We need a four-wheeled lunar mining rover for our own digging and hauling experiments: two a year, run in the test hall in dry, abrasive moon-soil simulant, in air and normal gravity. It has to dig its own load, at least 80 mm deep in a pass, carry 70 kg, and tip it over one end, clear of the wheels, into a weigh tray 300 mm high. Loaded, it should climb 20 degrees, turn on the spot and drive at 0.3 m/s. It must straddle a 300 mm boulder, and with one wheel on a 200 mm stone the other three have to stay on the ground.

Dry mass should be 200 kg. It travels on our trailer, so 2.5 m long and 1.9 m wide at most. Our chargers and spare packs are 25.6 V nominal, so stay with that; plan for an 800 W average and three hours between charges. Students will stand near it, so I want an emergency stop on the rover and one by radio, and nothing may drop or roll when either is hit. Dust kills everything we own, so think about sealing, and about getting a failed drive out in the hall without stripping the rover.

Aim for 90,000 euros of parts and outside work per rover. We have an ordinary prototype shop with machining, sheet work, welding and printing, and the usual outside suppliers for castings, mouldings, composites, forgings, gears, heat treatment and finishing. Tell me where you can't hit a number rather than quietly moving it.

The designer's answer:

**What the soil and the stones ask for**

I size for 300 kg, loaded and with some growth: 300 × 9.81 / 4 = about 735 N a wheel. On a 20 degree slope, with a fifth of the force on the ground as soil drag, each wheel pushes about 390 N, which is 119 N·m at a 305 mm radius. A wheel that pulls its own weight up a step needs 735 × 0.305 = 224 N·m for a moment. For a drop I take 2.5 times the wheel load, 1,840 N, and for a sideways catch in a turn 1,140 N.

**Turning without steering**

Steered wheels would need four more geared axes, with cables out to the wheels. I skid-steer instead. If the sideways drag equals the full weight, turning on the spot asks 735 × 783/774 × 0.305 = 227 N·m a wheel. That is a peak load, and it sets the drive's current limit. The wheel's chain takes its share: if it loses what the lift's does, a limit of 230 N·m would leave 230 × 380/390 = 224, too little. So the limit is 240, which leaves 234. The output key then carries 240 / 0.0125 = 19.2 kN and presses on the sprocket's keyway with 19,200 / (25 × 2.7) = 284 MPa, under the 305 or so at which normalised C45 yields. A reducer that reaches 70 %, not the 65 % assumed below, would use up that margin, so the current limit has to be set from torque measured at the output.

**A digger that lives between the wheels**

A scoop needs the wheels to push the whole cut. A bucket wheel makes its own cutting force, 130 N·m / 0.39 m = 330 N at the rim, and only has to be fed. Hung ahead of the front wheels with its axle across the rover, a 780 mm wheel would make the machine 2.18 + 0.78 = 2.96 m long, too long for the trailer. So it rides on the back wall of the bin, between the side beams, with its axle lengthways. Twelve buckets, 135 mm wide, empty over a chute into the bin.

One axis at the end of the chassis lowers the bin 25 degrees to dig and lifts it 105 degrees to tip. Tipped, the front wall slopes about 40 degrees and the lip stands 339 mm up, 112 mm beyond the wheels. The load alone asks 70 × 9.81 × 0.43 = 295 N·m; with the bin and bucket wheel I estimate 470. One drive through a 3:1 chain gives 380, or 450 at the lower peak set for the lift, so there is one in each beam, tied by a torque tube.

**A body that kneels and rises**

At driving height the lowest bolts are 188 mm up, and the lowered bucket wheel just reaches the ground. A fixed body 300 mm up would leave that wheel about 100 mm in the air, with 80 mm still to dig. So each wheel sits on a 348.5 mm swing arm that moves from 10 degrees above level to 40 below. The body sinks 120 mm to dig and rises 164 mm to cross boulders.

A self-locking 6 kN screw jack drives each arm through a 125 mm crank. On level ground its shortest lever, 111 mm, gives over 660 N·m; the drop load asks 1,840 × 0.3485 = 641. On rough ground, with the body fully lowered, the lever can shrink below 80 mm, so drops have to be avoided in that pose. There 6 kN holds under 480 N·m, and a corner could sink on to a foot: the jacks must be 10 kN ones, which hold the drop load down to a 65 mm lever but weigh more. Whether their thicker gearboxes and motors clear the rockers and links is still to be checked.

**Four wheels on three-legged ground**

Springs would let the body sink as the bin fills and change the depth of cut. Instead both jacks of a side stand on a rocker, and a cross bar with two links makes the two rockers turn opposite ways. Each rocker swings 15 degrees, about 87 mm at a wheel. A single stone under one wheel needs only a quarter of its height from each corner, 50 mm for the 200 mm stone. Polyurethane buffers end the swing.

**One drive, seven times**

Wheels, lift and bucket wheel share one actuator, so there is one spare to stock and one set of parts to machine; this is the main answer to the price. A 1.25 N·m motor through a 160:1 strain wave set at 65 % gives 130 N·m. At a wheel's 12.5 rpm the motor turns at 2,000 rpm of its 2,400, and the rover does 0.4 m/s. Each drive has a spring-applied brake.

A motor in the wheel hub would put plug and cable on the moving arm, down in the dust. The actuator sits at the shoulder, and its gear housing is the arm's pivot shaft. A chain inside the closed arm turns the wheel. Since the drive sprocket lies on the pivot axis, the chain's length never changes. At peak it pulls 240 / 0.0466 = 5.2 kN, against 17.8 kN minimum breaking load for 08B.

**Making two a year**

Carbon beams and wheels would save mass, but every shape needs a mould that two rovers a year can't pay for. I use aluminium sheet.

- Chassis: two box beams, 340 mm deep, with 2 mm 6061 skins bonded to sawn channel, the inner one riveted as well. Cross beams and bin are laser-cut 5052, which bends to a tight radius; the cross beams' flanges stop 6 mm short of the corners, and sealant closes the gaps.
- Wheels: a rolled 1.5 mm hoop, two spun spiders and 36 riveted grousers.
- Arms: cases milled from plate, closed by a screwed cover into a stiff box.
- Gear housings, axles and cranks: 7075, turned or milled.
- Buckets: printed PA12, without a mould, with hard stainless edges riveted on.

**When the bucket wheel meets a stone**

All four wheels at rated torque push 4 × 130 / 0.305 = 1,705 N, and one bucket may take it all. At the current limit they could push 4 × 234 / 0.305 = 3,069 N, if the grip allows, so the computer has to hold them to rated torque while digging; that isn't in the model yet. The buckets are bolted to a 12 mm disc on one side and tied by a ring on the other. The ring runs 4 mm clear of an acetal pad on the bin. When the wheel bends back that far, the pad takes the rest.

**Power, stops and cables**

Two 25.6 V, 50 Ah packs hold 2,560 Wh. Four wheel motors at peak draw 4 × 29.2 = 117 A, under the 125 A fuse. The stop button, the radio stop or the computer's watchdog opens both contactors; the brakes close and the jacks lock themselves.

Most cables run inside the beams or under the deck, and none runs along a swing arm. The bucket drive's cable passes under the bin and winds on the torque tube as the bin tips.

**Putting it together and getting a drive out**

Actuators and hubs are built on the bench. Rockers, jacks and actuators go into each open beam, then the inner skin closes it and the swing arms go on from outside. The beams are joined by the cross beams and floor; batteries and electronics follow, then the deck, the digger and the wheels. A wheel's actuator comes out through a hatch in the inner skin once its arm is off. With its post drawn, a rocker leaves through another hatch.

**Check against the brief**

- Digging 80 mm: reach met, since the buckets take 90 mm within a 95 mm mouth; the cutting force in the simulant is to be tested.
- 70 kg load: the bin holds an estimated 76 kg heaped; to be tested.
- Tipping: met at driving height, 339 mm up and clear of the wheels. Whether fine dust slides at 40 degrees is to be tested.
- 20 degrees: to be tested; it asks 119 of the 130 N·m rated, before losses in the chain, and the grip isn't known.
- Turning on the spot: to be tested; the worst drag asks 227 of the 234 N·m that the chain should leave at peak.
- 0.3 m/s: met, 0.4.
- 300 mm boulder: met between the swing arms with the body raised, 352 mm.
- 200 mm stone: met at driving height; to be tested fully raised and fully lowered.
- Dry mass 200 kg: missed. My tally is about 225 kg, in part the price of aluminium over carbon. Carbon beams and wheels alone wouldn't close the gap: in aluminium they weigh an estimated 40 kg, and at 1.6 against 2.7 g/cm³ the same thickness saves 40 × (1 − 1.6/2.7) = 16 kg. Can you take 225 kg and the stronger jacks? They may add 300 − 225 − 70 = 5 kg before the wheel loads have to be worked out again.
- Trailer: met, 2.19 m long at most with the bin down, and 1.70 m wide.
- 25.6 V: met. Three hours at 800 W: to be tested; fresh packs give 3.2 on paper, with little left for ageing. The computer has to hold the average down, since driving and digging together can draw far more.
- Stops: both provided; to be tested. On 20 degrees a wheel asks 735 × sin 20° × 0.305 = 77 N·m, and its brake holds 1 × 160 = 160; the lift's two hold 2 × 160 × 3 = 960 against 470. That nothing may drop is missed on rough ground with the body fully lowered: a drop there asks 641 N·m, and the 6 kN jacks hold under 480. Room for the 10 kN ones has to be worked out first.
- Dust: lip seals on hubs, shoulders and drive outputs, and closed cases for the wheel chains; life to be tested.
- Drive service: met for the wheel drives, through the hatches, with the deck cover off or the bin tipped up; to be tested for the lift and bucket drives.
- 90,000 euros: not costed. The shared actuator, sheet metal and lack of moulds serve it, but the parts and outside work still have to be priced.

Weak spots: the bucket drive's cable has an estimated 8 mm to spare at full tip; its loop has to be worked out at the lift's stop, 108 degrees, before release. Jams show only as motor current. The differential's pivot bears on 2 mm webs: at an estimated 7.9 kN a link, the middle one sees 11 kN. Alone it would take about 305 MPa from the spigot before clamp friction helps; 5052 yields below that, and then nothing would keep the body level. So a 6 mm plate is riveted behind the middle web and the spigot runs through both, 11,000 / (20 × 7.8) = 71 MPa. Eight rivets carry the plate's share, about 1 kN each. I would still proof-load that first. The model below doesn't have the 10 kN jacks yet, and they hold up its release.

design.py (build123d, millimetres) builds the pieces and their assembly, and ends with product, the parts list, where each made piece names the folder of its shop programs. Its other words: bodies: what moves as one, the first standing still; joins: how the copies of a body hold; joints: a tree, each at 0 in the pose drawn; stops: copies that meet at the end of a range; loops: pins that close a linkage; couples: gears, screws, belts and cables; rolls: how it runs on the floor; cables: drawn only; order: each copy with the way it comes from, and how far; show: about six seconds of the product at work; along: threaded on before the wire is fixed; digs: goes into the ground; carries: the load of its use; yearly: how many are made in a year; spec: the ratings, loads, sizes and flows of such a product; drives: what moves each axis; tools: tool points with their payload. Part 1 of 5:

FILE: design.py
"""Polaris: a four-wheeled, skid-steered lunar rover with its bucket-wheel digging module.

x runs from the bin end to the deck end. Sizes named W_... are distances from the middle plane, outward on either side.
"""
import math
from collections import defaultdict, namedtuple
from functools import partial

from build123d import *


# ---- Stock and holes
SHEET, PLATE = 2, 8
BEND_R, CORNER_RELIEF = 2, 6
EDGE_BREAK = 0.4  # on the cut edges that a hand meets, ahead of the coat
CLEAR = {3: 3.4, 4: 4.5, 5: 5.5, 6: 6.6, 8: 9}  # ISO 273 medium
PITCH = {3: 0.5, 4: 0.7, 5: 0.8, 6: 1, 8: 1.25, 10: 1.5}  # ISO 261 coarse
RIVET_HOLE, RIM_RIVET_HOLE = 4.9, 4.1
SUNK_HEAD, INSERT_D, INSERT_LONG = 11.2, 6, 9  # M5: the head of ISO 10642, and a heat-set insert
CLINCH = {3: (4.2, 6.3, 1.5), 4: (5.4, 7.9, 2), 5: (6.4, 8.7, 2), 6: (8.7, 11, 4)}  # self-clinching nuts: shank, body, height
DOWEL_D, DOWEL_LONG, DOWEL_IN, DOWEL_SEAT, DOWEL_SLIP = 6, 16, 9, 5.98, 6.2  # ISO 8734: pressed into one piece, free in the other
WASHER_T, RIVET_WASHER_T = 1.6, 1  # ISO 7089 and 7093: M6 and M8, M5
TIGHT, NIP, SLIP, BOND = 0.01, 0.03, 0.05, 0.1  # interference of a seat, what a clamped ring stands proud, play of a pilot, glue line

# ---- Wheel
WHEEL_R, WHEEL_WIDE, W_WHEEL = 305, 152, 698
HOOP_R, HOOP_T, HOOP_SEAM = 292.2, 1.5, 0.2
GROUSERS, GROUSER_HIGH, GROUSER_FOOT, GROUSER_T, GROUSER_BEND = 36, 12.7, 21, 1.5, 4
SPOKES, SPOKE_ROOT, SPOKE_TIP, SPOKE_BLEND = 6, 108, 58, 14
PAD_R, PAD_IN, DISH_R, DISH, SPIDER_DEEP, SPIDER_T = 70, 6, 283, 25, 58, 2.5
BAND_GAP, BAND_STOCK, BAND_LEAD = 0.15, 0.5, 1  # glue line to the hoop, what truing takes off the spun band, lead-in
BAND_R = HOOP_R - HOOP_T - BAND_GAP
BAND_RIVET = 47  # each grouser is riveted through the hoop to both bands
RIM_RIVETS = (PAD_IN + BAND_RIVET, WHEEL_WIDE - PAD_IN - BAND_RIVET)
WINDOW_R = 274  # metal spokes end in an unbroken ring ahead of the knuckle
HUB_HOLE, HUB_PCD, HUB_BOLTS, HUB_D = 56, 86, 8, 104
SPACER_D, SPACER_BORE, SPACER_MOUTH, SPACER_FLANGE = 76, 70, 52, 8
HUB_WIDE = WHEEL_WIDE - 2 * PAD_IN
SPACER_LONG = HUB_WIDE - 2 * SPIDER_T
SPOKE_ANGLES = {(-1, -1): 11, (1, -1): 57, (-1, 1): 0, (1, 1): 48}

# ---- Roller chain, ISO 606 08B-1
CHAIN_PITCH, ROLLER_D, CHAIN_INNER, CHAIN_PLATE, CHAIN_HIGH, CHAIN_PIN, CHAIN_WIDE = 12.7, 8.51, 7.75, 1.6, 11.8, 4.45, 17
TOOTH_WIDE, TOOTH_SEAT, TOOTH_FLANK, TOOTH_TIP = 7.2, 4.35, 28, 2.7
WHEEL_TEETH, WHEEL_LINKS, ARM_LONG, SHOE_AT = 23, 78, 348.5, 180
LIFT_TEETH, PINION_TEETH, LIFT_LINKS, LIFT_CENTRES, LIFT_SHOE_AT = 42, 14, 60, 194, 115
SPROCKET_LONG, SPROCKET_PCD, SPROCKET_WINDOW, SPROCKET_WINDOW_PCD = 28, 58, 34, 112
SHOE_R, SHOE_LONG, SHOE_DEEP, SHOE_T, SHOE_SCREWS = 110, 64, 20, 16, [(11, -18), (11, 18)]
SLIDE_SEAT, SLIDE_T, SLIDE_LONG, SLIDE_SLOT_AT, SLIDE_TRAVEL, SLIDE_SCREWS, SLIDE_RIB = 16, 6, 72, -31, 24, (-20, 0, 20), 64

# ---- Side beams
BEAM_BIN, BEAM_DECK, BEAM_LOW, BEAM_TOP = -915, 860, 200, 540
BEAM_LONG, BEAM_DEEP, BEAM_MID = BEAM_DECK - BEAM_BIN, BEAM_TOP - BEAM_LOW, (BEAM_TOP + BEAM_LOW) / 2
W_OUT, RAIL_WIDE, RAIL_LEG = 500, 90, 25
W_IN = W_OUT - RAIL_WIDE - 2 * SHEET
W_BEAM = (W_OUT + W_IN) / 2
PIVOT_X, PIVOT_Z = 440, 365
DOUBLER_WIDE, DOUBLER_HIGH, DOUBLER_WAIST, DOUBLER_T, PACKER_HIGH = 270, 332, 224, 6, 288
W_DOUBLER = W_OUT - 2 * SHEET - DOUBLER_T
DOUBLER_TIES = [(-123, -128), (123, -128)]
DOUBLER_SCREWS = [(-123, 128), (123, 128), (-114, 0), (114, 0), *[(x, z) for x in (-76, 76) for z in (-128, 128)], *[(46 * k, z) for k in range(-2, 3) for z in (-88, 88)]]
CROSS_TIES, RAIL_BOLT = [(237, 364), (211, 323)], (211, 523)
TIE_D = 14
RAIL_RIVETS = [-860 + 165 * k for k in range(11)]
RAIL_RIVET_IN = 14
END_SCREWS = [-130 + 65 * k for k in range(5)]
EYE_BLOCK_PLAY = 1  # of the sawn block between the rail's legs; it is bonded to the rail's back
EYE_BLOCK = (50, RAIL_WIDE - 2 * SHEET - EYE_BLOCK_PLAY, 20)
DRIVE_HATCH, JACK_HATCH = [(0, 190, 214)], [(-47, 106, 76), (-125, 180, 185)]  # openings: middle, width, height
HATCH_TOP, HATCH_LAP, HATCH_SCREW_OUT = 510, 15, 8
GROMMET_HOLE, GROMMET_BORE, PORT_HOLE = 30, 9.5, 60  # the holes pass the plugs
CLIPS, CLIP, W_CLIP = (-180, -70, 130), (12, 50, 10), 458.5  # under the jack hatch and behind the link's window
WHEEL_GROMMET, LIFT_GROMMET, DIG_GROMMET, PORT = (-290, 246), (-825, 246), (-868, 275), (275, 290)

# ---- Cross beams, floor and deck
DECK_X, FRONT_X, MID_X, REAR_X, CROSS_FLANGE = 10, 22, 156, 858, 40
CROSS_RIVETS = [-120 + 80 * k for k in range(4)]
FLANGE_RIVET_IN, COVER_SCREW_IN = 13, 30
FLANGE_RIVETS = [-360 + 180 * k for k in range(5)]
FLOOR_HALF, FLOOR_RIVETS = 440, [35, 53, 71, 89, 107, 250, 440, 630, 820]
STRIP_END, STRIP_HALF, W_EDGE_RIVETS = 177, 445, 425
STRIP_SCREWS = [30, 70, 110, 150]
GUSSET_FROM, W_GUSSET, GUSSET_CUT, GUSSET_T = 78, 349, (75, 36), 3
COVER_FROM, COVER_TO, COVER_HALF, COVER_T, GASKET_T, GASKET_WIDE = 179, 848, 405, 1.5, 3, 18
GASKET_SQUEEZED, COVER_SLEEVE = 2, 7  # the cover is screwed down on sleeves
LEDGE, LEDGE_FROM, LEDGE_TO = 20, 200, 814
LEDGE_SCREWS, LEDGE_RIVETS = [130 * k for k in range(-2, 3)], [-285, -105, 105, 285]
LEDGE_X, W_LEDGE = (LEDGE_FROM + LEDGE_TO) / 2, W_IN - 11
COVER_SCREWS = [*[(x, y) for x in (MID_X + COVER_SCREW_IN, REAR_X - COVER_SCREW_IN) for y in range(-335, 336, 134)], *[(LEDGE_X + x, s * W_LEDGE) for x in LEDGE_SCREWS for s in (-1, 1)]]
TAIL_BRACKETS, TAIL_LONG, TAIL_WIDE, TAIL_DROP, TAIL_T = [-200, -85, 85, 200], 65, 50, 30, 4
RADIO, RADIO_Z, RADIO_SCREW_Z, RADIO_SCREW_Y, RADIO_HOLE = (64, 90, 70), 523, 505, 30, 16
STOP_AT, RESET_AT, ISOLATOR_AT, CHARGE_AT, PANEL_HOLE = (300, 470), (140, 470), (-300, 470), (-140, 470), 22.3  # IEC 60947-5-1 panel hole

# ---- Drive actuator; z = 0 is the circular spline's seat and the output points to -z
SPLINE_D, SPLINE_WIDE, SPLINE_PCD, SPLINE_BOLTS, SPLINE_PITCH_D = 110, 14, 100, 12, 81.3
CUP_END, CUP_BOSS, CUP_BOSS_T, CUP_BORE, CUP_PCD, CUP_BOLTS = -23.8, 52, 6.8, 26, 40, 8
WAVE_TOP, WAVE_HUB, WAVE_BORE = 20.2, 31.4, 14
GEAR_D, GEAR_FLANGE, GEAR_RIM, GEAR_NECK, GEAR_SHOULDER, GEAR_ROOM = 118, -16, 21, 98, -27, 84
NOSE_D, NOSE_END, NOSE_HOLE, NOSE_PCD = 90, -92, 56, 76
OUTPUT_BEARING, OUTPUT_SEATS = (35, 62, 14), (-56, -83)  # 7007
SLEEVE_D, SLEEVE_END, OUTPUT_D, OUTPUT_KEY, OUTPUT_KEY_AT = 40, -100, 25, (8, 7, 25), -114.8  # key to DIN 6885 B
OUTPUT_END = SLEEVE_END - SPROCKET_LONG
MOTOR_D, MOTOR_FLANGE, MOTOR_END, MOTOR_PCD = 86, 22, 68, 78
STATOR_D, STATOR_BORE, STATOR_AT, STATOR_LONG, ROTOR_BORE = 70, 51, 40, 18, 40
FRONT_BEARING, FRONT_SEAT, REAR_BEARING, REAR_SEAT = (15, 32, 9), 23, (10, 26, 8), 69  # 6002, 6000
RETAINER_D, RETAINER_T, RETAINER_PCD, ROTOR_COLLAR = 50, 1.5, 42, 19
RETAINER_NIP = 0.15  # the 6002 stands proud of its seat by more than its width may fall short, 0.12 to ISO 492
WAVE_KEY, WAVE_KEY_AT = (5, 5, 14), 10
BELL_END, LEAD_R, WAVE_WASHER = 80, 31, (21.4, 25.6, 0.3, 1.4)  # washer: bore, outside, sheet, working height
LEAD_D, LEAD_HOLE, LEAD_ANGLES = 2.7, 3.6, (162, 174, 186, 198)  # three phases of 2.5 mm2 and the Hall sensors' lead
BRAKE_D, BRAKE_LONG, BRAKE_PCD, TAIL_D, TAIL_FLAT = 56, 29, 48, 8, 3.5
BRAKE_END = BELL_END + BRAKE_LONG
ENCODER_SCREWS, MAGNET_T = 32, 2.5
CAP_D, CAP_BORE, CAP_FLANGE, CAP_END, CAP_FLAT, CAP_FLAT_FROM, CAP_FLAT_T = 71, 68, 3, 141, 31, 112, 6
SOCKET_AT, SOCKET_D, SOCKET_HIGH, SOCKET_BACK = 127, 20, 20, 8
DRIVE_PLUG, JACK_PLUG, SENSOR_PLUG, PLUG_ON = (23, 26, 62), (12, 15, 40), (8, 10, 30), 7  # thread, diameter, length; M12 and M8 to IEC 61076-2
END_WASHER_D, END_WASHER_T = 34, 6

# ---- Shoulder and swing arm
ARM_DROOP = math.degrees(math.asin((PIVOT_Z - WHEEL_R) / ARM_LONG))
ARM_UP, ARM_DOWN = 10, 40  # from level
W_ARM, ARM_DEEP, ARM_FLOOR, ARM_SKIN, ARM_WALL = 550, 48, 8, 4, 4
BOSS_R, NECK_R, WAIST_R = 100, 72, 120
COVER_PCD, COVER_BOLTS, NECK_SCREWS, PILLAR_R, POCKET_R = 156, 14, [(x, y) for x in range(135, 286, 30) for y in (-66, 66)], 6, 5.5
COVER_RIB_WIDE, COVER_RIB_T, HUB_PLATE_FROM = 14, 5, 266
W_DRIVE = W_ARM + NOSE_END
W_CHAIN = W_DRIVE - OUTPUT_END - TOOTH_WIDE / 2
W_COVER = W_ARM + ARM_DEEP
PIVOT_BEARING, W_PIVOT_SEATS = (90, 115, 13), (485, 527)  # 71818, back to back
SHOULDER_D, SHOULDER_FLANGE, SHOULDER_FLANGE_T, SHOULDER_PCD, SHOULDER_BOLTS, W_SHOULDER = 130, 160, 10, 146, 8, (484, 548)
LAND_D = 100
RING_AT, RING_D, RING_WIDE, READER_SCREWS = -25, 108, 6, [(-9, -77), (9, -77)]

# ---- Hub unit; z = 0 is the face that lies on the arm case
HUB_FLANGE_T, HOUSING_PCD, HOUSING_BOLTS, HUB_PILOT, HOUSING_END = 8.8, 130, 8, 112, 95
HUB_BEARING, HUB_SEATS = (70, 90, 10), (2, 76)  # 71814
HUB_SEAL, HUB_SEAL_AT, SEAL_LEAD, SEAL_LEAD_ANGLE = (80, 95, 8), 86.5, 2.25, 25  # lead-in to ISO 6194
AXLE_FACE, AXLE_FLANGE, AXLE_BORE = W_WHEEL + PAD_IN - W_COVER, 10, 46
AXLE_END = W_CHAIN + TOOTH_WIDE / 2 - W_COVER

# ---- Height jacks, rockers and differential
CRANK_R, CRANK_ANGLE, FORK_GAP, FORK_ROOT, FORK_FLOOR, EYE_R, PIN_D = 125, 105, 24, 62, 87, 16, 10
FORK_WIDE, DOG_LONG = FORK_GAP + 2 * PLATE, 20
W_JACK = W_DRIVE - MOTOR_FLANGE + FORK_GAP / 2
JACK_SHUT, JACK_STROKE = 355, 110  # its end switches lie just beyond the arm's range
JACK_ROD, JACK_TUBE, JACK_MOTOR, JACK_MOTOR_END, JACK_EYE = 25, 38, 46, 155, 23.6
PIN_NUT_R, PIN_NUT_SCREW = 9, 22
ROCKER_HEAD, ROCKER_STEM, ROCKER_REACH, ROCKER_SWING = 30, 44, 116, 15
ROCKER_RANGE = [-ROCKER_SWING, ROCKER_SWING + 0.5]  # between the buffers; the rocker whose link sinks swings further
ROCKER_WAIST, ROCKER_WAIST_AT, ROCKER_SCALLOP = 32, 58, 50  # room for a shut jack's gearbox while a buffer is squeezed
ROCKER_HUB, ROCKER_PILOT, ROCKER_PCD = 60, 36, 48
BUSH_BORE, BUSH_D, BUSH_LONG, BUSH_FLANGE, BUSH_FLANGE_T, END_PLAY = 25, 28, 16.5, 35, 1.5, 0.2
BUSH_SPAN = FORK_WIDE / 2 + BUSH_FLANGE_T + END_PLAY
COLLAR_LONG = W_JACK - BUSH_SPAN - W_IN - SHEET
POST_FLANGE, POST_SPIGOT, POST_SOCKET, POST_HEAD_T = 80, 20, 6, 3
FOOT_HIGH = W_OUT - SHEET - W_JACK - BUSH_SPAN
LINK_LONG, LINK_DROP, BALL_D, BALL_WIDE = 74, 10, 19, 14  # its eye lies below the rocker's pivot, clear of the deck jack's motor
W_LINK = W_JACK  # the link hangs between the rocker's plates, in the plane of the jacks
LINK_WINDOW, LINK_WINDOW_Z = (70, 188), 321
BAR_Z, BAR_HIGH, BAR_WIDE, BAR_WALL, BAR_HALF = PIVOT_Z - LINK_DROP - LINK_LONG, 80, FORK_WIDE, 5, W_LINK + 18
BAR_SLOT, BAR_SLOT_FROM, BAR_RELIEF, BAR_RELIEF_FROM = BAR_WIDE - 2 * BAR_WALL, W_LINK - 10, 25, 385
LINK_RISE = ROCKER_REACH * math.sin(math.radians(ROCKER_SWING)) + LINK_DROP * (1 - math.cos(math.radians(ROCKER_SWING)))
BAR_SWING = math.degrees(math.asin(LINK_RISE / W_LINK))
BUFFER_D, BUFFER_HIGH, BUFFER_STUD, BUFFER_Y = 50, 20, 16, 370
STOP_BAR, STOP_BAR_SCREWS = (50, 20), (-14, 14)
DIFFERENTIAL_PLATE, DIFFERENTIAL_RIVETS = (120, 80, 6), [(y, z) for y in (-48, -16, 16, 48) for z in (-28, 28)]  # about the differential's pivot

# ---- Digging module; u runs along the bucket wheel's axis from the lift axis, v square to it
LIFT_X, LIFT_Z, TILT, LIFT_DOWN, LIFT_UP = -807, 442, 15, 25, 105
BOOM_LONG, BOOM_ANGLE, BOOM_WIDE, BOOM_DEEP, BOOM_WALL = 545, 25, 160, 50, 3
BOOM_SCREWS = [250, 330, 410]
TUBE_D, TUBE_WALL, TUBE_HALF, TUBE_FLANGE_T, TUBE_PCD, TUBE_BOLTS = 100, 3, 295, 6, 130, 12
NUT_RING_WIDE, NUT_RING_T = 18, 5
SHIM_T = 0.5
LIFT_SPACER, LIFT_DRIVE_ANGLE, PINION_OPENING, SPROCKET_OPENING = 30, -50, 48, (-795, 422, 90)
FRAME_POSTS = [(-755, 262), (-612, 262), (-640, 385)]
LEVER_R, LEVER_HUB, LEVER_TIP, LEVER_BORE, LEVER_T, LEVER_ANGLE = 108, 37, 10, 30, 6, 265
LEVER_JOGGLE, LEVER_BENDS, LEVER_NECK, STOP_SLEEVE_D, STOP_DOWEL_LONG, OVERRUN = 8, (48, 74), (95, 54), 20, 22, 3
LIFT_RANGE = [-LIFT_DOWN - OVERRUN, LIFT_UP + OVERRUN]  # between the stops; the sensors' limits lie inside
LIFT_POSTS = [(-878, 355), (-755, 262), (-612, 262), (-640, 385), (-700, 495)]
W_LIFT = W_IN + SHEET + LIFT_SPACER
W_LIFT_HUB = W_LIFT + PLATE + HUB_FLANGE_T
W_BIN = W_LIFT_HUB - AXLE_FACE - BOOM_DEEP
BIN_LIP, BIN_RIM, BIN_FRONT, BIN_FLOOR, BIN_BACK, BIN_SILL, BIN_T = (125, 388), 18, 230, -225, 569, 146, 2.5  # middle of the sheet
BIN_HALF, BACK_IN, BACK_OUT = W_BIN - SHEET, BIN_BACK - BIN_T / 2, BIN_BACK + BIN_T / 2
BACK_EARS, SKIRT_LOW, SKIRT_HALF, WELD_LAND = (200, 255), -277, (130, 65), 5
CHUTE_TOP, CHUTE_HALF, CHEEK_RAKE = (683, 295), 150, 30
RING_CHUTE_GAP, RING_CHUTE_END, RING_CHUTE_FROM, RING_CHUTE_ARC = 3, 689, -102, 162  # angles from the rising side's level
HOOD_HALF, HOOD_FRONT = 55, 452
DIG_CABLE_Y, FLOOR_HOLDERS, WALL_HOLDER, HOLDER_HIGH = 20, (390, 290), 75, 7
TUBE_CLAMP_Y, TUBE_CLAMP_WIDE, TUBE_CLAMP_T, TUBE_CLAMP_LOCK = 110, 9, 0.8, (20, 9, 13)
BRIDGE_HIGH, BRIDGE_HALF, BRIDGE_FLANGE, BRIDGE_T, BRIDGE_HOLE = 176, 270, 35, 3, 106
DIG_V, DIG_U, DIG_R, BUCKETS, DIG_PHASE = 50, 655, 390, 12, 2
DRUM_D, DRUM_LONG = 126, 128
DIG_HUB_D, DIG_HUB_PCD, DIG_HUB_PILOT, DISC_GAP = 110, 90, 54, 8
DISC_T, DISC_R, DISC_SCALLOP, DISC_RIM, DISC_CENTRE, DISC_SPOKE, DISC_CORNER = 12, 288, 272, 245, 110, (96, 20), 2
DRUM_U = BACK_OUT + BRIDGE_T
DISC_U = DRUM_U + DRUM_LONG + DISC_GAP
MOUTH_WIDE, MOUTH_HIGH, BUCKET_LONG, HEEL_WIDE, HEEL_TOP, BUCKET_WALL = 135, 95, 120, 82, 324, 7  # a pass cuts 90 deep at most, within the mouth
BUCKET_IN, BUCKET_BLEND = DIG_R - MOUTH_HIGH, 11  # the same blend inside and out thickens the corners
LUG_T, LUG_BOLTS = 12, [(15, 275), (75, 265)]
BUCKET_TIE, BUCKET_LEDGE = 16, 29
BUCKET_RING_R, BUCKET_RING_WIDE, BUCKET_RING_T, BUCKET_FOOT_D, BUCKET_FEET = 311, 30, 5, 18, (86, 70)
THRUST_PAD, THRUST_PAD_V, THRUST_PAD_SCREWS = (120, 26, 8), -262, [(-35, 0), (0, 0), (35, 0)]
LIP_LONG, LIP_PROUD, LIP_T, LIP_RIVETS, LIP_BEVEL, LIP_LAND = 30, 5, 1.5, (-40, -20, 0, 20, 40), 25, 0.3
CUTTER_RIVETS = (18, 54)

# ---- Batteries and electronics
BATTERY, BATTERY_X, BATTERY_PLAY = (330, 172, 215), 645, 0.8
TRAY_HALF, TRAY_FLANGE, TRAY_RIVETS = 380, 40, [(x, y) for x in (-130, 130) for y in (-350, -260, 260, 350)]
STRAPS, STRAP_WIDE, STRAP_FOOT, STRAP_PAD, STRAP_PAD_SQUEEZED = (-60, 100), 30, 30, 6, 4
STRAP_BOLT_Y = BATTERY[1] + 20
BOX_X, BOX, BOX_LIFT = 336, (264, 580, 40), 15
BOX_FEET = [(x, y) for x in (-110, 110) for y in (-272, 272)]
MODULE, MODULE_SCREWS = (60, 56, 26), 70
MODULES = {"Servo drive": [(-84, -225), (84, -225), (-84, 225), (84, 225), (-84, 155), (84, 155), (-84, -155)], "Jack driver": [(0, -225), (0, 225)], "Converter": [(0, -155)],
           "Inertial unit": [(0, 155)], "Contactor": [(84, -166), (84, -107)], "Precharge resistor": [(0, -111)], "Fuse holder": [(84, -58)], "Distribution block": [(84, 40)], "Computer": [(-84, 20)],
           "Auxiliary fuse box": [(0, 70)]}
BOARD_AT, BOARD, BOARD_LIFT = (0, -25), (70, 130, 1.6), 8
BOARD_TERMINALS = {"J1": (-16, -57), "J2": (27, -15), "J3": (27, 15), "J4": (-27, 44), "J5": (-27, -18), "J6": (27, -44), "J7": (27, 46)}
BOARD_HOLES = [(x, y) for x in (-30, 30) for y in (-60, 0, 60)]

# ---- Harness
DRIVE_CABLE, JACK_CABLE, SIGNAL, BATTERY_CABLE, FEEDER = 9, 6, 4, 9, 8  # 3 x 2.5 mm2 with 12 signals; 2 x 1 with 3 signals; screened 6 x 0.14; 25; 2 x 4
LANES = {  # cable, w in the bottom rail, and place in the port
    "wheel": (DRIVE_CABLE, 440, -15, -9), "lift": (DRIVE_CABLE, 450, -14, 11), "bucket wheel": (DRIVE_CABLE, 460, 2, 17), "bin jack": (JACK_CABLE, 468.5, 1, -5),
    "bin reader": (SIGNAL, 474.5, 3, -17), "lift sensor": (SIGNAL, 479.5, -4, 4), "deck jack": (JACK_CABLE, 450, 15, 8), "deck reader": (SIGNAL, 470, 15, -8)}

UP, DOWN = (Align.CENTER, Align.CENTER, Align.MIN), (Align.CENTER, Align.CENTER, Align.MAX)


# ======== Sketches and features that many pieces share
def polar(r, angle, about=(0, 0)):
    return about[0] + r * math.cos(math.radians(angle)), about[1] + r * math.sin(math.radians(angle))


def circle_of(d, count, start=0, about=(0, 0)):
    return [polar(d / 2, start + 360 * k / count, about) for k in range(count)]


def shifted(points, x, y):
    return [(x + a, y + b) for a, b in points]


def swung(points, angle, about=(0, 0)):
    return [polar(x, angle, polar(y, angle + 90, about)) for x, y in points]


def bearing_of(a, b):
    return math.degrees(math.atan2(b[1] - a[1], b[0] - a[0]))


def half_section(*corners):
    """Half of a round piece, from corners (diameter, z) or (diameter, z, chamfer)."""
    spots, outline = [Vector(c[0] / 2, c[1]) for c in corners], []
    for k, corner in enumerate(corners):
        beside = (spots[k - 1], spots[(k + 1) % len(spots)])
        outline += [spots[k] + (other - spots[k]).normalized() * corner[2] for other in beside] if len(corner) > 2 else [spots[k]]
    with BuildSketch(Plane.XZ) as section:
        with BuildLine():
            Polyline(*outline, close=True)
        make_face()
    return section.sketch


def folded(plane, points, thick=SHEET, radius=BEND_R):
    """Section of a bent sheet whose middle runs through the points."""
    spots = [Vector(p) for p in points]
    ways = [(b - a).normalized() for a, b in zip(spots, spots[1:])]
    sides = [Vector(-w.Y, w.X) for w in ways]
    mitres = [(a + b) * (thick / 2 / (1 + a.dot(b))) for a, b in zip(sides[:1] + sides, sides + sides[-1:])]
    with BuildSketch(plane) as section:
        with BuildLine():
            Polyline(*[p - m for p, m in zip(spots, mitres)], *[p + m for p, m in zip(spots, mitres)][::-1], close=True)
        make_face()
        for k in range(1, len(spots) - 1):
            inward = mitres[k] * math.copysign(1, ways[k - 1].cross(ways[k]).Z)
            fillet(section.vertices().sort_by_distance(spots[k] + inward)[0], radius)
            fillet(section.vertices().sort_by_distance(spots[k] - inward)[0], radius + thick)
    return section.sketch


def belted(*circles):
    """Adds to the open sketch the outline of a band laid anticlockwise round circles (x, y, r)."""
    corners = []
    for a, b in zip(circles, circles[1:] + circles[:1]):
        out = math.degrees(math.atan2(b[1] - a[1], b[0] - a[0]) - math.acos((a[2] - b[2]) / math.dist(a[:2], b[:2])))
        corners += [polar(a[2], out, a), polar(b[2], out, b)]
    Polygon(*corners, align=None)
    for x, y, r in circles:
        with Locations((x, y)):
            Circle(r)


def pierce(d, points):
    """Round holes in the open sketch."""
    with Locations(*points):
        Circle(d / 2, mode=Mode.SUBTRACT)


def drill(face, points, d, deep):
    """Holes into the open part, from a plane that looks out of it."""
    with Locations(*[face.location * Pos(*p) for p in points]):
        Cylinder(d / 2, deep, align=DOWN, mode=Mode.SUBTRACT)


def tap(face, points, d, deep):
    """Blind threads, with the core hole three pitches deeper."""
    drill(face, points, d, deep)
    drill(face, points, round(d - PITCH[d] + 0.01, 1), deep + 3 * PITCH[d])


def ream(face, points):
    """Blind seats for dowels, drilled deeper."""
    drill(face, points, DOWEL_SEAT, DOWEL_IN)
    drill(face, points, DOWEL_D - 0.2, DOWEL_IN + 3)


def from_behind(points):
    return [(x, -y) for x, y in points]


def top(z):
    return Plane.XY.offset(z)


def under(z):
    return Plane((0, 0, z), (1, 0, 0), (0, 0, -1))


def keyseat(shaft_d, key, at):
    """Sketch on the floor of a DIN 6885 seat on the +y side of a shaft."""
    with BuildSketch(Plane((0, key_floor(shaft_d, key), at), (0, 0, 1), (0, 1, 0))) as seat:
        SlotOverall(key[2], key[0])
    return seat.sketch


def key_floor(shaft_d, key):
    return shaft_d / 2 - (key[1] + 1) / 2


def keyway_top(shaft_d, key):
    return key_floor(shaft_d, key) + key[1] + 0.3


def keyway(shaft_d, key):
    """Cuts a DIN 6885 keyway on the +y side of the open part's bore."""
    Box(key[0], keyway_top(shaft_d, key), 400, align=(Align.CENTER, Align.MIN, Align.CENTER), mode=Mode.SUBTRACT)


def break_edges(part, edge):
    """Chamfers the outline and the windows of the open part, a flat sheet, on both faces; round holes stay square."""
    if edge:
        chamfer([e for face in part.faces().filter_by(Axis.Z) for wire in face.wires() for e in wire.edges() if not e.is_closed], edge)


def plain_ring(bore, d, long, edge=0.0):
    with BuildPart() as ring:
        Cylinder(d / 2, long, align=UP)
        Hole(bore / 2)
        if edge:
            chamfer(ring.edges().filter_by(GeomType.CIRCLE), edge)
    return ring.part


# ======== Wheel
HUB_DOWELS, SPROCKET_DOWELS = (circle_of(d, 4, 180 / HUB_BOLTS) for d in (HUB_PCD, SPROCKET_PCD))


def drill_rim(levels, start=0):
    """Radial holes in the open part, one under each grouser at each level."""
    with Locations(*[Rot(0, 0, start + 360 * k / GROUSERS) * Location((HOOP_R, 0, z), (0, 90, 0)) for k in range(GROUSERS) for z in levels]):
        Cylinder(RIM_RIVET_HOLE / 2, 4 * SPIDER_T, mode=Mode.SUBTRACT)


def make_rim_hoop():
    with BuildPart() as hoop:
        with BuildSketch():
            Circle(HOOP_R)
            Circle(HOOP_R - HOOP_T, mode=Mode.SUBTRACT)
            with Locations((HOOP_R, -HOOP_SEAM / 2)):
                Rectangle(4 * HOOP_T, HOOP_SEAM, mode=Mode.SUBTRACT)  # butt weld between two grousers, dressed flush
        extrude(amount=WHEEL_WIDE)
        drill_rim(RIM_RIVETS, 180 / GROUSERS)
    return hoop.part


def make_grouser():
    """The glue also fills the gap under the bend."""
    blade = (GROUSER_T - GROUSER_FOOT) / 2
    with BuildPart() as grouser:
        extrude(folded(Plane.XY, [(GROUSER_T / 2, GROUSER_FOOT / 2), (GROUSER_T / 2, blade), (GROUSER_HIGH, blade)], GROUSER_T, GROUSER_BEND), WHEEL_WIDE, dir=(0, 0, 1))
        drill(Plane.YZ.offset(GROUSER_T), [(0, z) for z in RIM_RIVETS], RIM_RIVET_HOLE, GROUSER_T)
    return grouser.part


def spider_windows():
    with BuildSketch() as windows:
        Circle(WINDOW_R)
        for k in range(SPOKES):
            Polygon((0, -SPOKE_ROOT / 2), (HOOP_R, -SPOKE_TIP / 2), (HOOP_R, SPOKE_TIP / 2), (0, SPOKE_ROOT / 2), align=None, rotation=360 * k / SPOKES, mode=Mode.SUBTRACT)
        fillet(windows.vertices(), SPOKE_BLEND)
    return windows.sketch


def spider_line(depth):
    """Pad, dish, knuckle and band as spun, at a depth under the outer face."""
    band = BAND_R + BAND_STOCK
    dish_r = ((DISH_R - PAD_R) ** 2 + DISH ** 2) / (2 * DISH)
    slope = math.asin((DISH_R - PAD_R) / dish_r)
    with BuildLine() as line:
        Line((HUB_HOLE / 2, depth), (PAD_R, depth))
        dish = JernArc((PAD_R, depth), (1, 0), dish_r - depth, math.degrees(slope))
        knuckle = JernArc(dish @ 1, dish % 1, (band - DISH_R) / (1 - math.sin(slope)) - depth, 90 - math.degrees(slope))
        Line(knuckle @ 1, (band - depth, SPIDER_DEEP))
    return line.wire()


def dished_spider(dowelled):
    outer, inner = spider_line(0), spider_line(SPIDER_T)
    with BuildPart() as spider:
        with BuildSketch(Plane.XZ):
            with BuildLine():
                add([outer, inner])
                Line(outer @ 0, inner @ 0)
                Line(outer @ 1, inner @ 1)
            make_face()
        revolve(axis=Axis.Z)
        revolve(half_section((0, -1), (2 * BAND_R, -1), (2 * BAND_R, SPIDER_DEEP, BAND_LEAD), (0, SPIDER_DEEP)), Axis.Z, mode=Mode.INTERSECT)
        drill_rim([BAND_RIVET])
        extrude(spider_windows(), SPIDER_DEEP, dir=(0, 0, 1), mode=Mode.SUBTRACT)
        drill(top(SPIDER_T), circle_of(HUB_PCD, HUB_BOLTS), CLEAR[6], SPIDER_T)
        if dowelled:
            drill(top(SPIDER_T), HUB_DOWELS, DOWEL_SLIP, SPIDER_T)
    return spider.part


def make_inner_spider():
    return dished_spider(True)


def make_outer_spider():
    return dished_spider(False)


def make_hub_spacer():
    end, pilot = SPACER_LONG, HUB_HOLE - 0.3
    with BuildPart() as spacer:
        revolve(half_section((SPACER_BORE, 0, 0.5), (HUB_D, 0, 0.5), (HUB_D, SPACER_FLANGE), (SPACER_D, SPACER_FLANGE), (SPACER_D, end - SPACER_FLANGE), (HUB_D, end - SPACER_FLANGE), (HUB_D, end, 0.5),
                             (pilot, end), (pilot, end + SPIDER_T, 0.4), (SPACER_MOUTH, end + SPIDER_T, 0.4), (SPACER_MOUTH, end - 18), (SPACER_BORE, end - 27)), Axis.Z)
        drill(top(end), circle_of(HUB_PCD, HUB_BOLTS), CLEAR[6], end)
        drill(top(SPACER_FLANGE), HUB_DOWELS, DOWEL_SLIP, SPACER_FLANGE)
    return spacer.part


def make_pilot_ring():
    """Centres a wheel or a bin arm in its axle"""
    nose, step, head = AXLE_BORE - SLIP, HUB_HOLE - 0.3, SPACER_BORE - BOND
    with BuildPart() as ring:
        revolve(half_section((40, -6, 0.5), (nose, -6, 1), (nose, 0), (step, 0, 0.4), (step, BOOM_WALL), (head, BOOM_WALL), (head, 10, 0.5), (40, 10, 0.5)), Axis.Z)
    return ring.part


# ======== Hub unit
def make_hub_housing():
    seat, wide, seal = HUB_BEARING[1] - 2 * TIGHT, HUB_BEARING[2], HUB_SEAL[1] - 2 * TIGHT
    pilot, flange = HUB_PILOT - 2 * SLIP, 2 * NECK_R
    with BuildPart() as housing:
        revolve(half_section((seat, -5, 0.8), (pilot, -5, 0.8), (pilot, 0), (flange, 0, 0.5), (flange, HUB_FLANGE_T, 0.5), (HUB_D, HUB_FLANGE_T), (HUB_D, HOUSING_END, 1), (seal, HOUSING_END, 0.8),
                             (seal, HUB_SEAL_AT), (seat, HUB_SEAL_AT, 0.5), (seat, HUB_SEATS[1]), (seat - 5, HUB_SEATS[1]), (seat - 5, HUB_SEATS[0] + wide), (seat, HUB_SEATS[0] + wide)), Axis.Z)
        drill(top(HUB_FLANGE_T), HOUSING_HOLES, CLEAR[6], HUB_FLANGE_T)
    return housing.part


def make_axle():
    seat, end, back = HUB_BEARING[0] + TIGHT, AXLE_END, AXLE_FACE - AXLE_FLANGE
    with BuildPart() as axle:
        revolve(half_section((AXLE_BORE, end, 0.8), (seat - BOND, end, 0.8), (seat - BOND, HUB_SEATS[0] - 1), (seat, HUB_SEATS[0]), (seat, back),
                             (HUB_D, back, 0.5), (HUB_D, AXLE_FACE, 0.5), (AXLE_BORE, AXLE_FACE, 0.8)), Axis.Z)
        drill(top(AXLE_FACE), circle_of(HUB_PCD, HUB_BOLTS), 6, AXLE_FLANGE)
        tap(under(end), circle_of(SPROCKET_PCD, HUB_BOLTS), 6, 15)
        drill(top(AXLE_FACE), HUB_DOWELS, DOWEL_SEAT, AXLE_FLANGE)
        ream(under(end), from_behind(SPROCKET_DOWELS))
    return axle.part


def sleeve_corners(stock=0.0):
    """stock: what is left for grinding, on each diameter."""
    bore, d, start, end = HUB_BEARING[0] - 2 * TIGHT - stock, HUB_SEAL[0] + stock, HUB_SEATS[1] + HUB_BEARING[2], AXLE_FACE - AXLE_FLANGE
    return (bore, start, 0.5 + stock / 2), (d - 2 * SEAL_LEAD, start), (d, start + SEAL_LEAD / math.tan(math.radians(SEAL_LEAD_ANGLE))), (d, end), (bore, end, 0.5 + stock / 2)


def make_axle_sleeve(stock=0.0):
    """The hardened and ground track of the hub's seal"""
    with BuildPart() as sleeve:
        revolve(half_section(*sleeve_corners(stock)), Axis.Z)
    return sleeve.part


def make_preload_ring():
    """Faced to suit its pair of bearings, so that they have no end play when the sprocket seats on the axle."""
    return plain_ring(HUB_BEARING[0], 76, HUB_SEATS[0] - AXLE_END, 0.4)


def pitch_r(teeth):
    return CHAIN_PITCH / 2 / math.sin(math.pi / teeth)


def tooth_gaps(teeth, count=None):
    root = polar(TOOTH_SEAT, 90 + TOOTH_FLANK)
    tip = polar(CHAIN_PITCH, TOOTH_FLANK, root)
    with BuildSketch() as gaps:
        with PolarLocations(pitch_r(teeth), count or teeth):
            Circle(TOOTH_SEAT)
            Polygon(root, (root[0], -root[1]), (tip[0], -tip[1]), tip, align=None)
    return gaps.sketch


def toothed_rim(teeth):
    """Corners of a sprocket's rim, with the lead-in on both sides of the teeth."""
    tip, half = round(2 * (pitch_r(teeth) + TOOTH_TIP), 1), TOOTH_WIDE / 2
    return (tip - 8, -half), (tip, 1 - half), (tip, half - 1), (tip - 8, half)


def sprocket_blank(teeth):
    pilot, half = AXLE_BORE - SLIP, TOOTH_WIDE / 2
    with BuildPart() as blank:
        revolve(half_section((0, -half), *toothed_rim(teeth), (pilot, half), (pilot, half + 6, 0.8), (0, half + 6)), Axis.Z)
    return blank.part


def plate_sprocket(teeth, windows=()):
    blank, half = sprocket_blank(teeth), TOOTH_WIDE / 2
    with BuildPart() as sprocket:
        add(blank)
        extrude(tooth_gaps(teeth), TOOTH_WIDE, both=True, mode=Mode.SUBTRACT)
        drill(top(half), circle_of(SPROCKET_PCD, HUB_BOLTS), CLEAR[6], TOOTH_WIDE)
        drill(top(half), SPROCKET_DOWELS, DOWEL_SLIP, TOOTH_WIDE)
        if windows:
            drill(top(half), windows, SPROCKET_WINDOW, TOOTH_WIDE)
    return sprocket.part


def make_axle_sprocket():
    return plate_sprocket(WHEEL_TEETH)


SPROCKET_WINDOWS = circle_of(SPROCKET_WINDOW_PCD, HUB_BOLTS, 180 / HUB_BOLTS)


def make_lift_sprocket():
    return plate_sprocket(LIFT_TEETH, SPROCKET_WINDOWS)


def make_stop_lever():
    """Lies on the lift's sprocket and is joggled over the chain; just beyond each limit it meets a sleeved post."""
    middle = [(-LEVER_HUB, LEVER_T / 2), (LEVER_BENDS[0], LEVER_T / 2), (LEVER_BENDS[1], LEVER_T / 2 + LEVER_JOGGLE), (LEVER_R + LEVER_TIP, LEVER_T / 2 + LEVER_JOGGLE)]
    with BuildPart() as lever:
        extrude(folded(Plane.XZ, middle, LEVER_T, LEVER_T), LEVER_HUB + 1, both=True)
        with BuildSketch():
            belted((0, 0, LEVER_HUB), (LEVER_R, 0, LEVER_TIP))
            RectangleRounded(*LEVER_NECK, 8, align=(Align.MIN, Align.CENTER))
            pierce(LEVER_BORE, [(0, 0)])
            pierce(CLEAR[6], circle_of(SPROCKET_PCD, HUB_BOLTS))
            pierce(DOWEL_SLIP, SPROCKET_DOWELS)
        extrude(amount=LEVER_T + LEVER_JOGGLE, mode=Mode.INTERSECT)
    return lever.part


def make_stop_sleeve():
    return plain_ring(TIE_D + 2 * BOND, STOP_SLEEVE_D, RAIL_WIDE - LIFT_SPACER - PLATE - SHEET - END_PLAY, 0.5)


# ======== Chains and their tensioners
Chain = namedtuple("Chain", "pins shoe facing screws")


def chain_spans(wheels):
    """Straight runs and wraps clockwise round wheels (x, y, r, teeth); one that presses from outside has r and teeth negative."""
    pairs = list(zip(wheels, wheels[1:] + wheels[:1]))
    ways = [bearing_of(a, b) - math.degrees(math.asin((a[2] - b[2]) / math.dist(a[:2], b[:2]))) for a, b in pairs]
    for (a, b), way, onward in zip(pairs, ways, ways[1:] + ways[:1]):
        start, end = polar(a[2], way + 90, a), polar(b[2], way + 90, b)
        yield start, way, math.dist(start, end) / CHAIN_PITCH, b, (way - onward) % math.copysign(360, b[2]) * b[3] / 360


def lay_chain(teeth_1, teeth_2, centres, links, shoe_at, seat=0.0):
    """A chain round a sprocket at the origin, which has a roller at the angle seat, and one along x; the shoe is pushed in until it is taut."""
    first, second = (0, 0, pitch_r(teeth_1), teeth_1), (centres, 0, pitch_r(teeth_2), teeth_2)
    origin, run_way, *_ = next(chain_spans([first, second]))
    r = math.hypot(SHOE_R + CHAIN_HIGH / 2 + SLIP, CHAIN_PITCH / 2)
    low, high = 1, SLIDE_TRAVEL
    while high - low > 1e-4:
        push = (low + high) / 2
        spans = list(chain_spans([first, (*swung([(shoe_at, r - push)], run_way, origin)[0], -r, -math.pi / math.asin(CHAIN_PITCH / 2 / r)), second]))
        low, high = (push, high) if sum(run + wrap for _, _, run, _, wrap in spans) < links else (low, push)
    pins, s = [], (spans[0][1] + 90 - seat) * teeth_1 / 360 % 1
    for start, way, run, wheel, wrap in spans:
        while s < run + wrap:
            pins.append(polar(s * CHAIN_PITCH, way, start) if s < run else polar(wheel[2], way + 90 - (s - run) * 360 / wheel[3], wheel))
            s += 1
        s -= run + wrap
    crown, *screws = swung([(shoe_at, r - push - SHOE_R), *[(shoe_at + x, -pitch_r(WHEEL_TEETH)) for x in SLIDE_SCREWS]], run_way, origin)
    return Chain(pins, crown, run_way + 90, screws)


WHEEL_CHAIN = lay_chain(WHEEL_TEETH, WHEEL_TEETH, ARM_LONG, WHEEL_LINKS, SHOE_AT)
LIFT_CHAIN = lay_chain(LIFT_TEETH, PINION_TEETH, LIFT_CENTRES, LIFT_LINKS, LIFT_SHOE_AT, TILT + BOOM_ANGLE - LIFT_DRIVE_ANGLE)


def make_chain_shoe():
    """Its crown is at the origin, and looks to -x."""
    with BuildPart() as shoe:
        with BuildSketch() as outline:
            Rectangle(2 * SHOE_DEEP, SHOE_LONG)
            with Locations((SHOE_R, 0)):
                Circle(SHOE_R, mode=Mode.INTERSECT)
            fillet(outline.vertices(), 4)
            pierce(CLEAR[6], SHOE_SCREWS)
        extrude(amount=SHOE_T)
    return shoe.part


def make_shoe_slide():
    with BuildPart() as slide:
        with BuildSketch():
            with Locations((SHOE_DEEP, 0)):
                RectangleRounded(SLIDE_LONG, SHOE_LONG, 4, align=(Align.MAX, Align.CENTER))
            with Locations(*[(SLIDE_SLOT_AT, y) for y in SLIDE_SCREWS]):
                SlotCenterToCenter(SLIDE_TRAVEL, CLEAR[6], mode=Mode.SUBTRACT)
            pierce(6, SHOE_SCREWS)
        extrude(amount=SLIDE_T)
    return slide.part


# ======== Swing arm and shoulder
HOUSING_HOLES = [p for p in circle_of(HOUSING_PCD, HOUSING_BOLTS, 180 / HOUSING_BOLTS) if p[0] > -HUB_PILOT / 2] + [(-HOUSING_PCD / 2, 0)]  # only one stands between the chain's runs
SHOULDER_HOLES = circle_of(SHOULDER_PCD, SHOULDER_BOLTS, 180 / SHOULDER_BOLTS)
NOSE_DOWELS, NOSE_HOLES = circle_of(NOSE_PCD, 4), circle_of(NOSE_PCD, 4, 30) + circle_of(NOSE_PCD, 4, 60)
PILLARS = circle_of(COVER_PCD, COVER_BOLTS)[2:-1] + NECK_SCREWS
COVER_RIB_HOLES = [polar(COVER_PCD / 2, k * 360 / COVER_BOLTS) for k in (-1, 1)]
ISLAND = (COVER_PCD / 2, 0)  # the one pillar between the chain's runs
LAP_HOLES = [p for p in NECK_SCREWS if p[0] > HUB_PLATE_FROM]
RIM_HOLES = [p for p in PILLARS if p not in LAP_HOLES]


def arm_outline(inset=0):
    with BuildSketch() as outline:
        Circle(BOSS_R - inset)
        with Locations((ARM_LONG / 2, 0)):
            SlotCenterToCenter(ARM_LONG, 2 * (NECK_R - inset))
        fillet(outline.vertices().filter_by_position(Axis.X, 1, BOSS_R - inset - 1), WAIST_R + inset)
    return outline.sketch


def arm_pocket():
    """The room for the chain, between the pillars of the cover's and the hub's screws."""
    inside = arm_outline(ARM_WALL)
    with BuildSketch() as pocket:
        add(inside)
        with Locations((ARM_LONG, 0)):
            Rectangle(2 * NECK_R, 2 * NECK_R, align=(Align.MIN, Align.CENTER), mode=Mode.SUBTRACT)
            with Locations((0, HUB_PILOT / 2 + 10), (0, -HUB_PILOT / 2 - 10)):
                RectangleRounded(66, 20, PILLAR_R, mode=Mode.SUBTRACT)
            Circle(HUB_PILOT / 2)
        pierce(2 * PILLAR_R, PILLARS + [ISLAND] + shifted(HOUSING_HOLES, ARM_LONG, 0))
        for x, y in PILLARS:
            if x < NECK_R - 10:  # these pillars have a rib to the wall
                way = math.degrees(math.atan2(y, x))
                with Locations(polar(15, way, (x, y))):
                    Rectangle(30, 2 * PILLAR_R, rotation=way, mode=Mode.SUBTRACT)
        wall = inside.wire()
        pillars = [*PILLARS, (ARM_LONG - 33, NECK_R), (ARM_LONG - 33, -NECK_R)]
        fillet([v for v in pocket.vertices() if wall.distance_to(v) < 0.01 and min(v.distance_to(c) for c in wall.vertices()) > 0.01 and min(math.dist((v.X, v.Y), p) for p in pillars) < 25], POCKET_R)
        fillet([v for v in pocket.vertices() if abs(abs(v.Y) - HUB_PILOT / 2) < 0.01 and 1 < ARM_LONG - v.X < 25], POCKET_R)
    return pocket.sketch


def arm_recesses():
    """The floor is thinner away from the shoulder."""
    with BuildSketch(top(ARM_SKIN)) as recesses:
        with Locations((182, 0)):
            RectangleRounded(190, 112, 15)
        with Locations((ARM_LONG, 0)):
            Circle(HUB_PILOT / 2 - 4)
    return recesses.sketch


def slide_rib():
    with BuildSketch(top(ARM_SKIN)) as rib:
        with Locations((SHOE_AT, 0)):
            RectangleRounded(SHOE_LONG - 6, SLIDE_RIB, 8)
    return rib.sketch


def make_arm_case():
    """Its cover closes it to a box, which carries the wheel's twist. Moved on to the next row of holes, the slide takes up 1.9 % of wear in the chain."""
    with BuildPart() as case:
        extrude(arm_outline(), ARM_DEEP, dir=(0, 0, 1))
        extrude(top(ARM_FLOOR) * arm_pocket(), ARM_DEEP, dir=(0, 0, 1), mode=Mode.SUBTRACT)
        extrude(arm_recesses(), ARM_FLOOR - ARM_SKIN, mode=Mode.SUBTRACT)
        extrude(slide_rib(), SLIDE_SEAT - ARM_SKIN)
        drill(top(ARM_FLOOR), [(0, 0)], NOSE_HOLE, ARM_FLOOR)
        chamfer(case.edges().filter_by(GeomType.CIRCLE).group_by(Axis.Z)[0].sort_by(SortBy.RADIUS)[0], 0.5)
        drill(top(ARM_FLOOR), NOSE_HOLES, CLEAR[6], ARM_FLOOR)
        drill(top(ARM_FLOOR), NOSE_DOWELS, DOWEL_SLIP, ARM_FLOOR)
        with Locations((HUB_PLATE_FROM - BOND, 0, ARM_DEEP)):  # seat of the hub plate
            Box(ARM_LONG, 2 * BOSS_R, SHEET, align=(Align.MIN, Align.CENTER, Align.MAX), mode=Mode.SUBTRACT)
        drill(top(ARM_DEEP), [ISLAND], COVER_RIB_WIDE, COVER_RIB_T)
        tap(top(ARM_DEEP), RIM_HOLES, 5, 12)
        tap(top(ARM_DEEP - COVER_RIB_T), [ISLAND], 5, 12)
        tap(top(ARM_DEEP - SHEET), LAP_HOLES, 5, 14)
        tap(top(ARM_DEEP - SHEET), shifted(HOUSING_HOLES, ARM_LONG, 0), 6, 16)
        tap(top(SLIDE_SEAT), [(SHOE_AT + x, row * SLIDE_TRAVEL) for x in SLIDE_SCREWS for row in (-1, 0, 1)], 6, 10)
    return case.part


def make_arm_cover():
    outline = arm_outline()
    with BuildPart() as cover:
        with BuildSketch():
            add(outline)
            with Locations((ARM_LONG, 0)):
                Circle(NECK_R + 0.3, mode=Mode.SUBTRACT)
                Rectangle(50, 3 * NECK_R, mode=Mode.SUBTRACT)
            pierce(CLEAR[5], PILLARS + [ISLAND] + COVER_RIB_HOLES)
        extrude(amount=SHEET, dir=(0, 0, 1))
    return cover.part


def make_cover_rib():
    """Stands on the island and bridges the chain"""
    reach = 360 / COVER_BOLTS
    with BuildPart() as rib:
        with BuildSketch():
            SlotArc(Edge.make_circle(COVER_PCD / 2, start_angle=-reach, end_angle=reach), COVER_RIB_WIDE)
            pierce(CLEAR[5], [ISLAND])
            pierce(5, COVER_RIB_HOLES)
        extrude(amount=COVER_RIB_T, dir=(0, 0, 1))
    return rib.part


def make_hub_plate():
    """Let into the case's rim; the hub's flange and the cover's end both seal on it"""
    with BuildPart() as plate:
        with BuildSketch():
            with Locations((ARM_LONG, 0)):
                Circle(NECK_R)
                Rectangle(ARM_LONG - HUB_PLATE_FROM, 2 * NECK_R, align=(Align.MAX, Align.CENTER))
            pierce(HUB_PILOT + 0.3, [(ARM_LONG, 0)])
            pierce(CLEAR[6], shifted(HOUSING_HOLES, ARM_LONG, 0))
            pierce(CLEAR[5], LAP_HOLES)
        extrude(amount=SHEET)
    return plate.part

def make_shoulder_housing():
    """z = 0 is the beam's outer face."""
    seat, wide = PIVOT_BEARING[1] - 2 * TIGHT, PIVOT_BEARING[2]
    start, end = (w - W_OUT for w in W_SHOULDER)
    rib = (W_PIVOT_SEATS[0] + wide - W_OUT, W_PIVOT_SEATS[1] - W_OUT)
    with BuildPart() as housing:
        revolve(half_section((seat, start, 0.8), (SHOULDER_D, start, 1), (SHOULDER_D, 0), (SHOULDER_FLANGE, 0, 0.5), (SHOULDER_FLANGE, SHOULDER_FLANGE_T, 1), (SHOULDER_D, SHOULDER_FLANGE_T), (SHOULDER_D, end, 1),
                             (seat, end, 0.5), (seat, rib[1]), (seat - 7, rib[1]), (seat - 7, rib[0]), (seat, rib[0])), Axis.Z)
        drill(top(SHOULDER_FLANGE_T), SHOULDER_HOLES, 6, SHOULDER_FLANGE_T)
    return housing.part


def make_pivot_spacer():
    """Between the inner rings; faced to suit the housing's rib, for a light preload."""
    return plain_ring(NOSE_D + BOND, GEAR_NECK - 1, W_PIVOT_SEATS[1] - W_PIVOT_SEATS[0] - PIVOT_BEARING[2], 0.5)


def make_seal_land():
    """Set on sealant, and faced to stand proud of the nose, so that the arm case clamps it and both inner rings."""
    return plain_ring(NOSE_D + BOND, LAND_D, W_ARM - W_PIVOT_SEATS[1] - PIVOT_BEARING[2] + NIP, 0.8)


def doubler_outline(high):
    """About the arm's pivot."""
    with Locations((0, BEAM_MID - PIVOT_Z)):
        RectangleRounded(DOUBLER_WIDE, high, 10)
    with GridLocations(0, DOUBLER_WAIST + 120, 1, 2):
        RectangleRounded(120, 120, 20, mode=Mode.SUBTRACT)
    with GridLocations(DOUBLER_WIDE, 110, 2, 2):
        RectangleRounded(56, 80, 20, mode=Mode.SUBTRACT)
    pierce(SHOULDER_D + 0.4, [(0, 0)])
    pierce(CLEAR[6], SHOULDER_HOLES + DOUBLER_TIES)


def make_shoulder_packer():
    """Lies on the skin between the rails' legs."""
    with BuildPart() as packer:
        with BuildSketch():
            doubler_outline(PACKER_HIGH)
            pierce(CLEAR[6], DOUBLER_SCREWS)
        extrude(amount=SHEET)
    return packer.part


def make_shoulder_doubler():
    """Laps both rails' legs, and so hands them the arm's tilting moment."""
    with BuildPart() as doubler:
        with BuildSketch():
            doubler_outline(DOUBLER_HIGH)
            pierce(6, DOUBLER_SCREWS)
            pierce(3, READER_SCREWS)
        extrude(amount=DOUBLER_T)
    return doubler.part


# ======== Drive actuator
def dog_notches():
    """A crank's dog lies in one or the other, for a left or a right arm."""
    with BuildSketch(top(MOTOR_FLANGE - DOG_LONG - 0.5)) as notches:
        for angle in (-CRANK_ANGLE, CRANK_ANGLE):
            with Locations(polar(SPLINE_D / 2, angle)):
                Rectangle(22, 2 * (EYE_R + SLIP), rotation=angle)
    return notches.sketch


def make_gear_housing():
    """Holds the strain wave set; at a shoulder its nose is the arm's hollow pivot shaft."""
    seat, wide = OUTPUT_BEARING[1] - 2 * TIGHT, OUTPUT_BEARING[2]
    nose = NOSE_D - 2 * TIGHT  # slides through the pivot bearings by hand
    with BuildPart() as housing:
        revolve(half_section((seat, NOSE_END, 0.5), (nose, NOSE_END, 0.8), (nose, GEAR_SHOULDER), (GEAR_NECK, GEAR_SHOULDER, 0.5), (GEAR_NECK, GEAR_FLANGE),
                             (GEAR_D, GEAR_FLANGE, 0.5), (GEAR_D, GEAR_RIM, 0.5), (SPLINE_D, GEAR_RIM, 0.5), (SPLINE_D, 0), (GEAR_ROOM, 0, 0.5), (GEAR_ROOM, CUP_END + 2), (GEAR_ROOM - 8, CUP_END - 2),
                             (seat, CUP_END - 2, 0.8), (seat, OUTPUT_SEATS[0]), (seat - 6, OUTPUT_SEATS[0]), (seat - 6, OUTPUT_SEATS[1] + wide), (seat, OUTPUT_SEATS[1] + wide)), Axis.Z)
        tap(top(0), circle_of(SPLINE_PCD, SPLINE_BOLTS), 5, 12)
        tap(under(NOSE_END), NOSE_HOLES, 6, 14)
        ream(under(NOSE_END), NOSE_DOWELS)
        extrude(dog_notches(), DOG_LONG, mode=Mode.SUBTRACT)
    return housing.part


def output_keyseat():
    """It runs out at the shaft's end."""
    return keyseat(OUTPUT_D, (*OUTPUT_KEY[:2], 40), SLEEVE_END - 18)


def make_output_shaft():
    seat, shoulder, pilot, end = OUTPUT_BEARING[0] + TIGHT, OUTPUT_SEATS[0] + OUTPUT_BEARING[2], CUP_BORE - 0.02, OUTPUT_END + 0.5
    with BuildPart() as shaft:
        revolve(half_section((0, end), (OUTPUT_D - 0.02, end, 0.8), (OUTPUT_D - 0.02, SLEEVE_END + 0.5), (seat - 0.04, SLEEVE_END + 0.5, 0.8), (seat - 0.04, OUTPUT_SEATS[1]), (seat, OUTPUT_SEATS[1] + 0.4),
                             (seat, shoulder), (42, shoulder), (42, shoulder + 1), (CUP_BOSS, shoulder + 1, 0.5),
                             (CUP_BOSS, CUP_END, 0.5), (pilot, CUP_END), (pilot, CUP_END + 4, 0.5), (0, CUP_END + 4)), Axis.Z)
        tap(top(CUP_END), circle_of(CUP_PCD, CUP_BOLTS), 8, 11.5)
        tap(under(end), [(0, 0)], 8, 16)
        extrude(output_keyseat(), OUTPUT_D, mode=Mode.SUBTRACT)
    return shaft.part
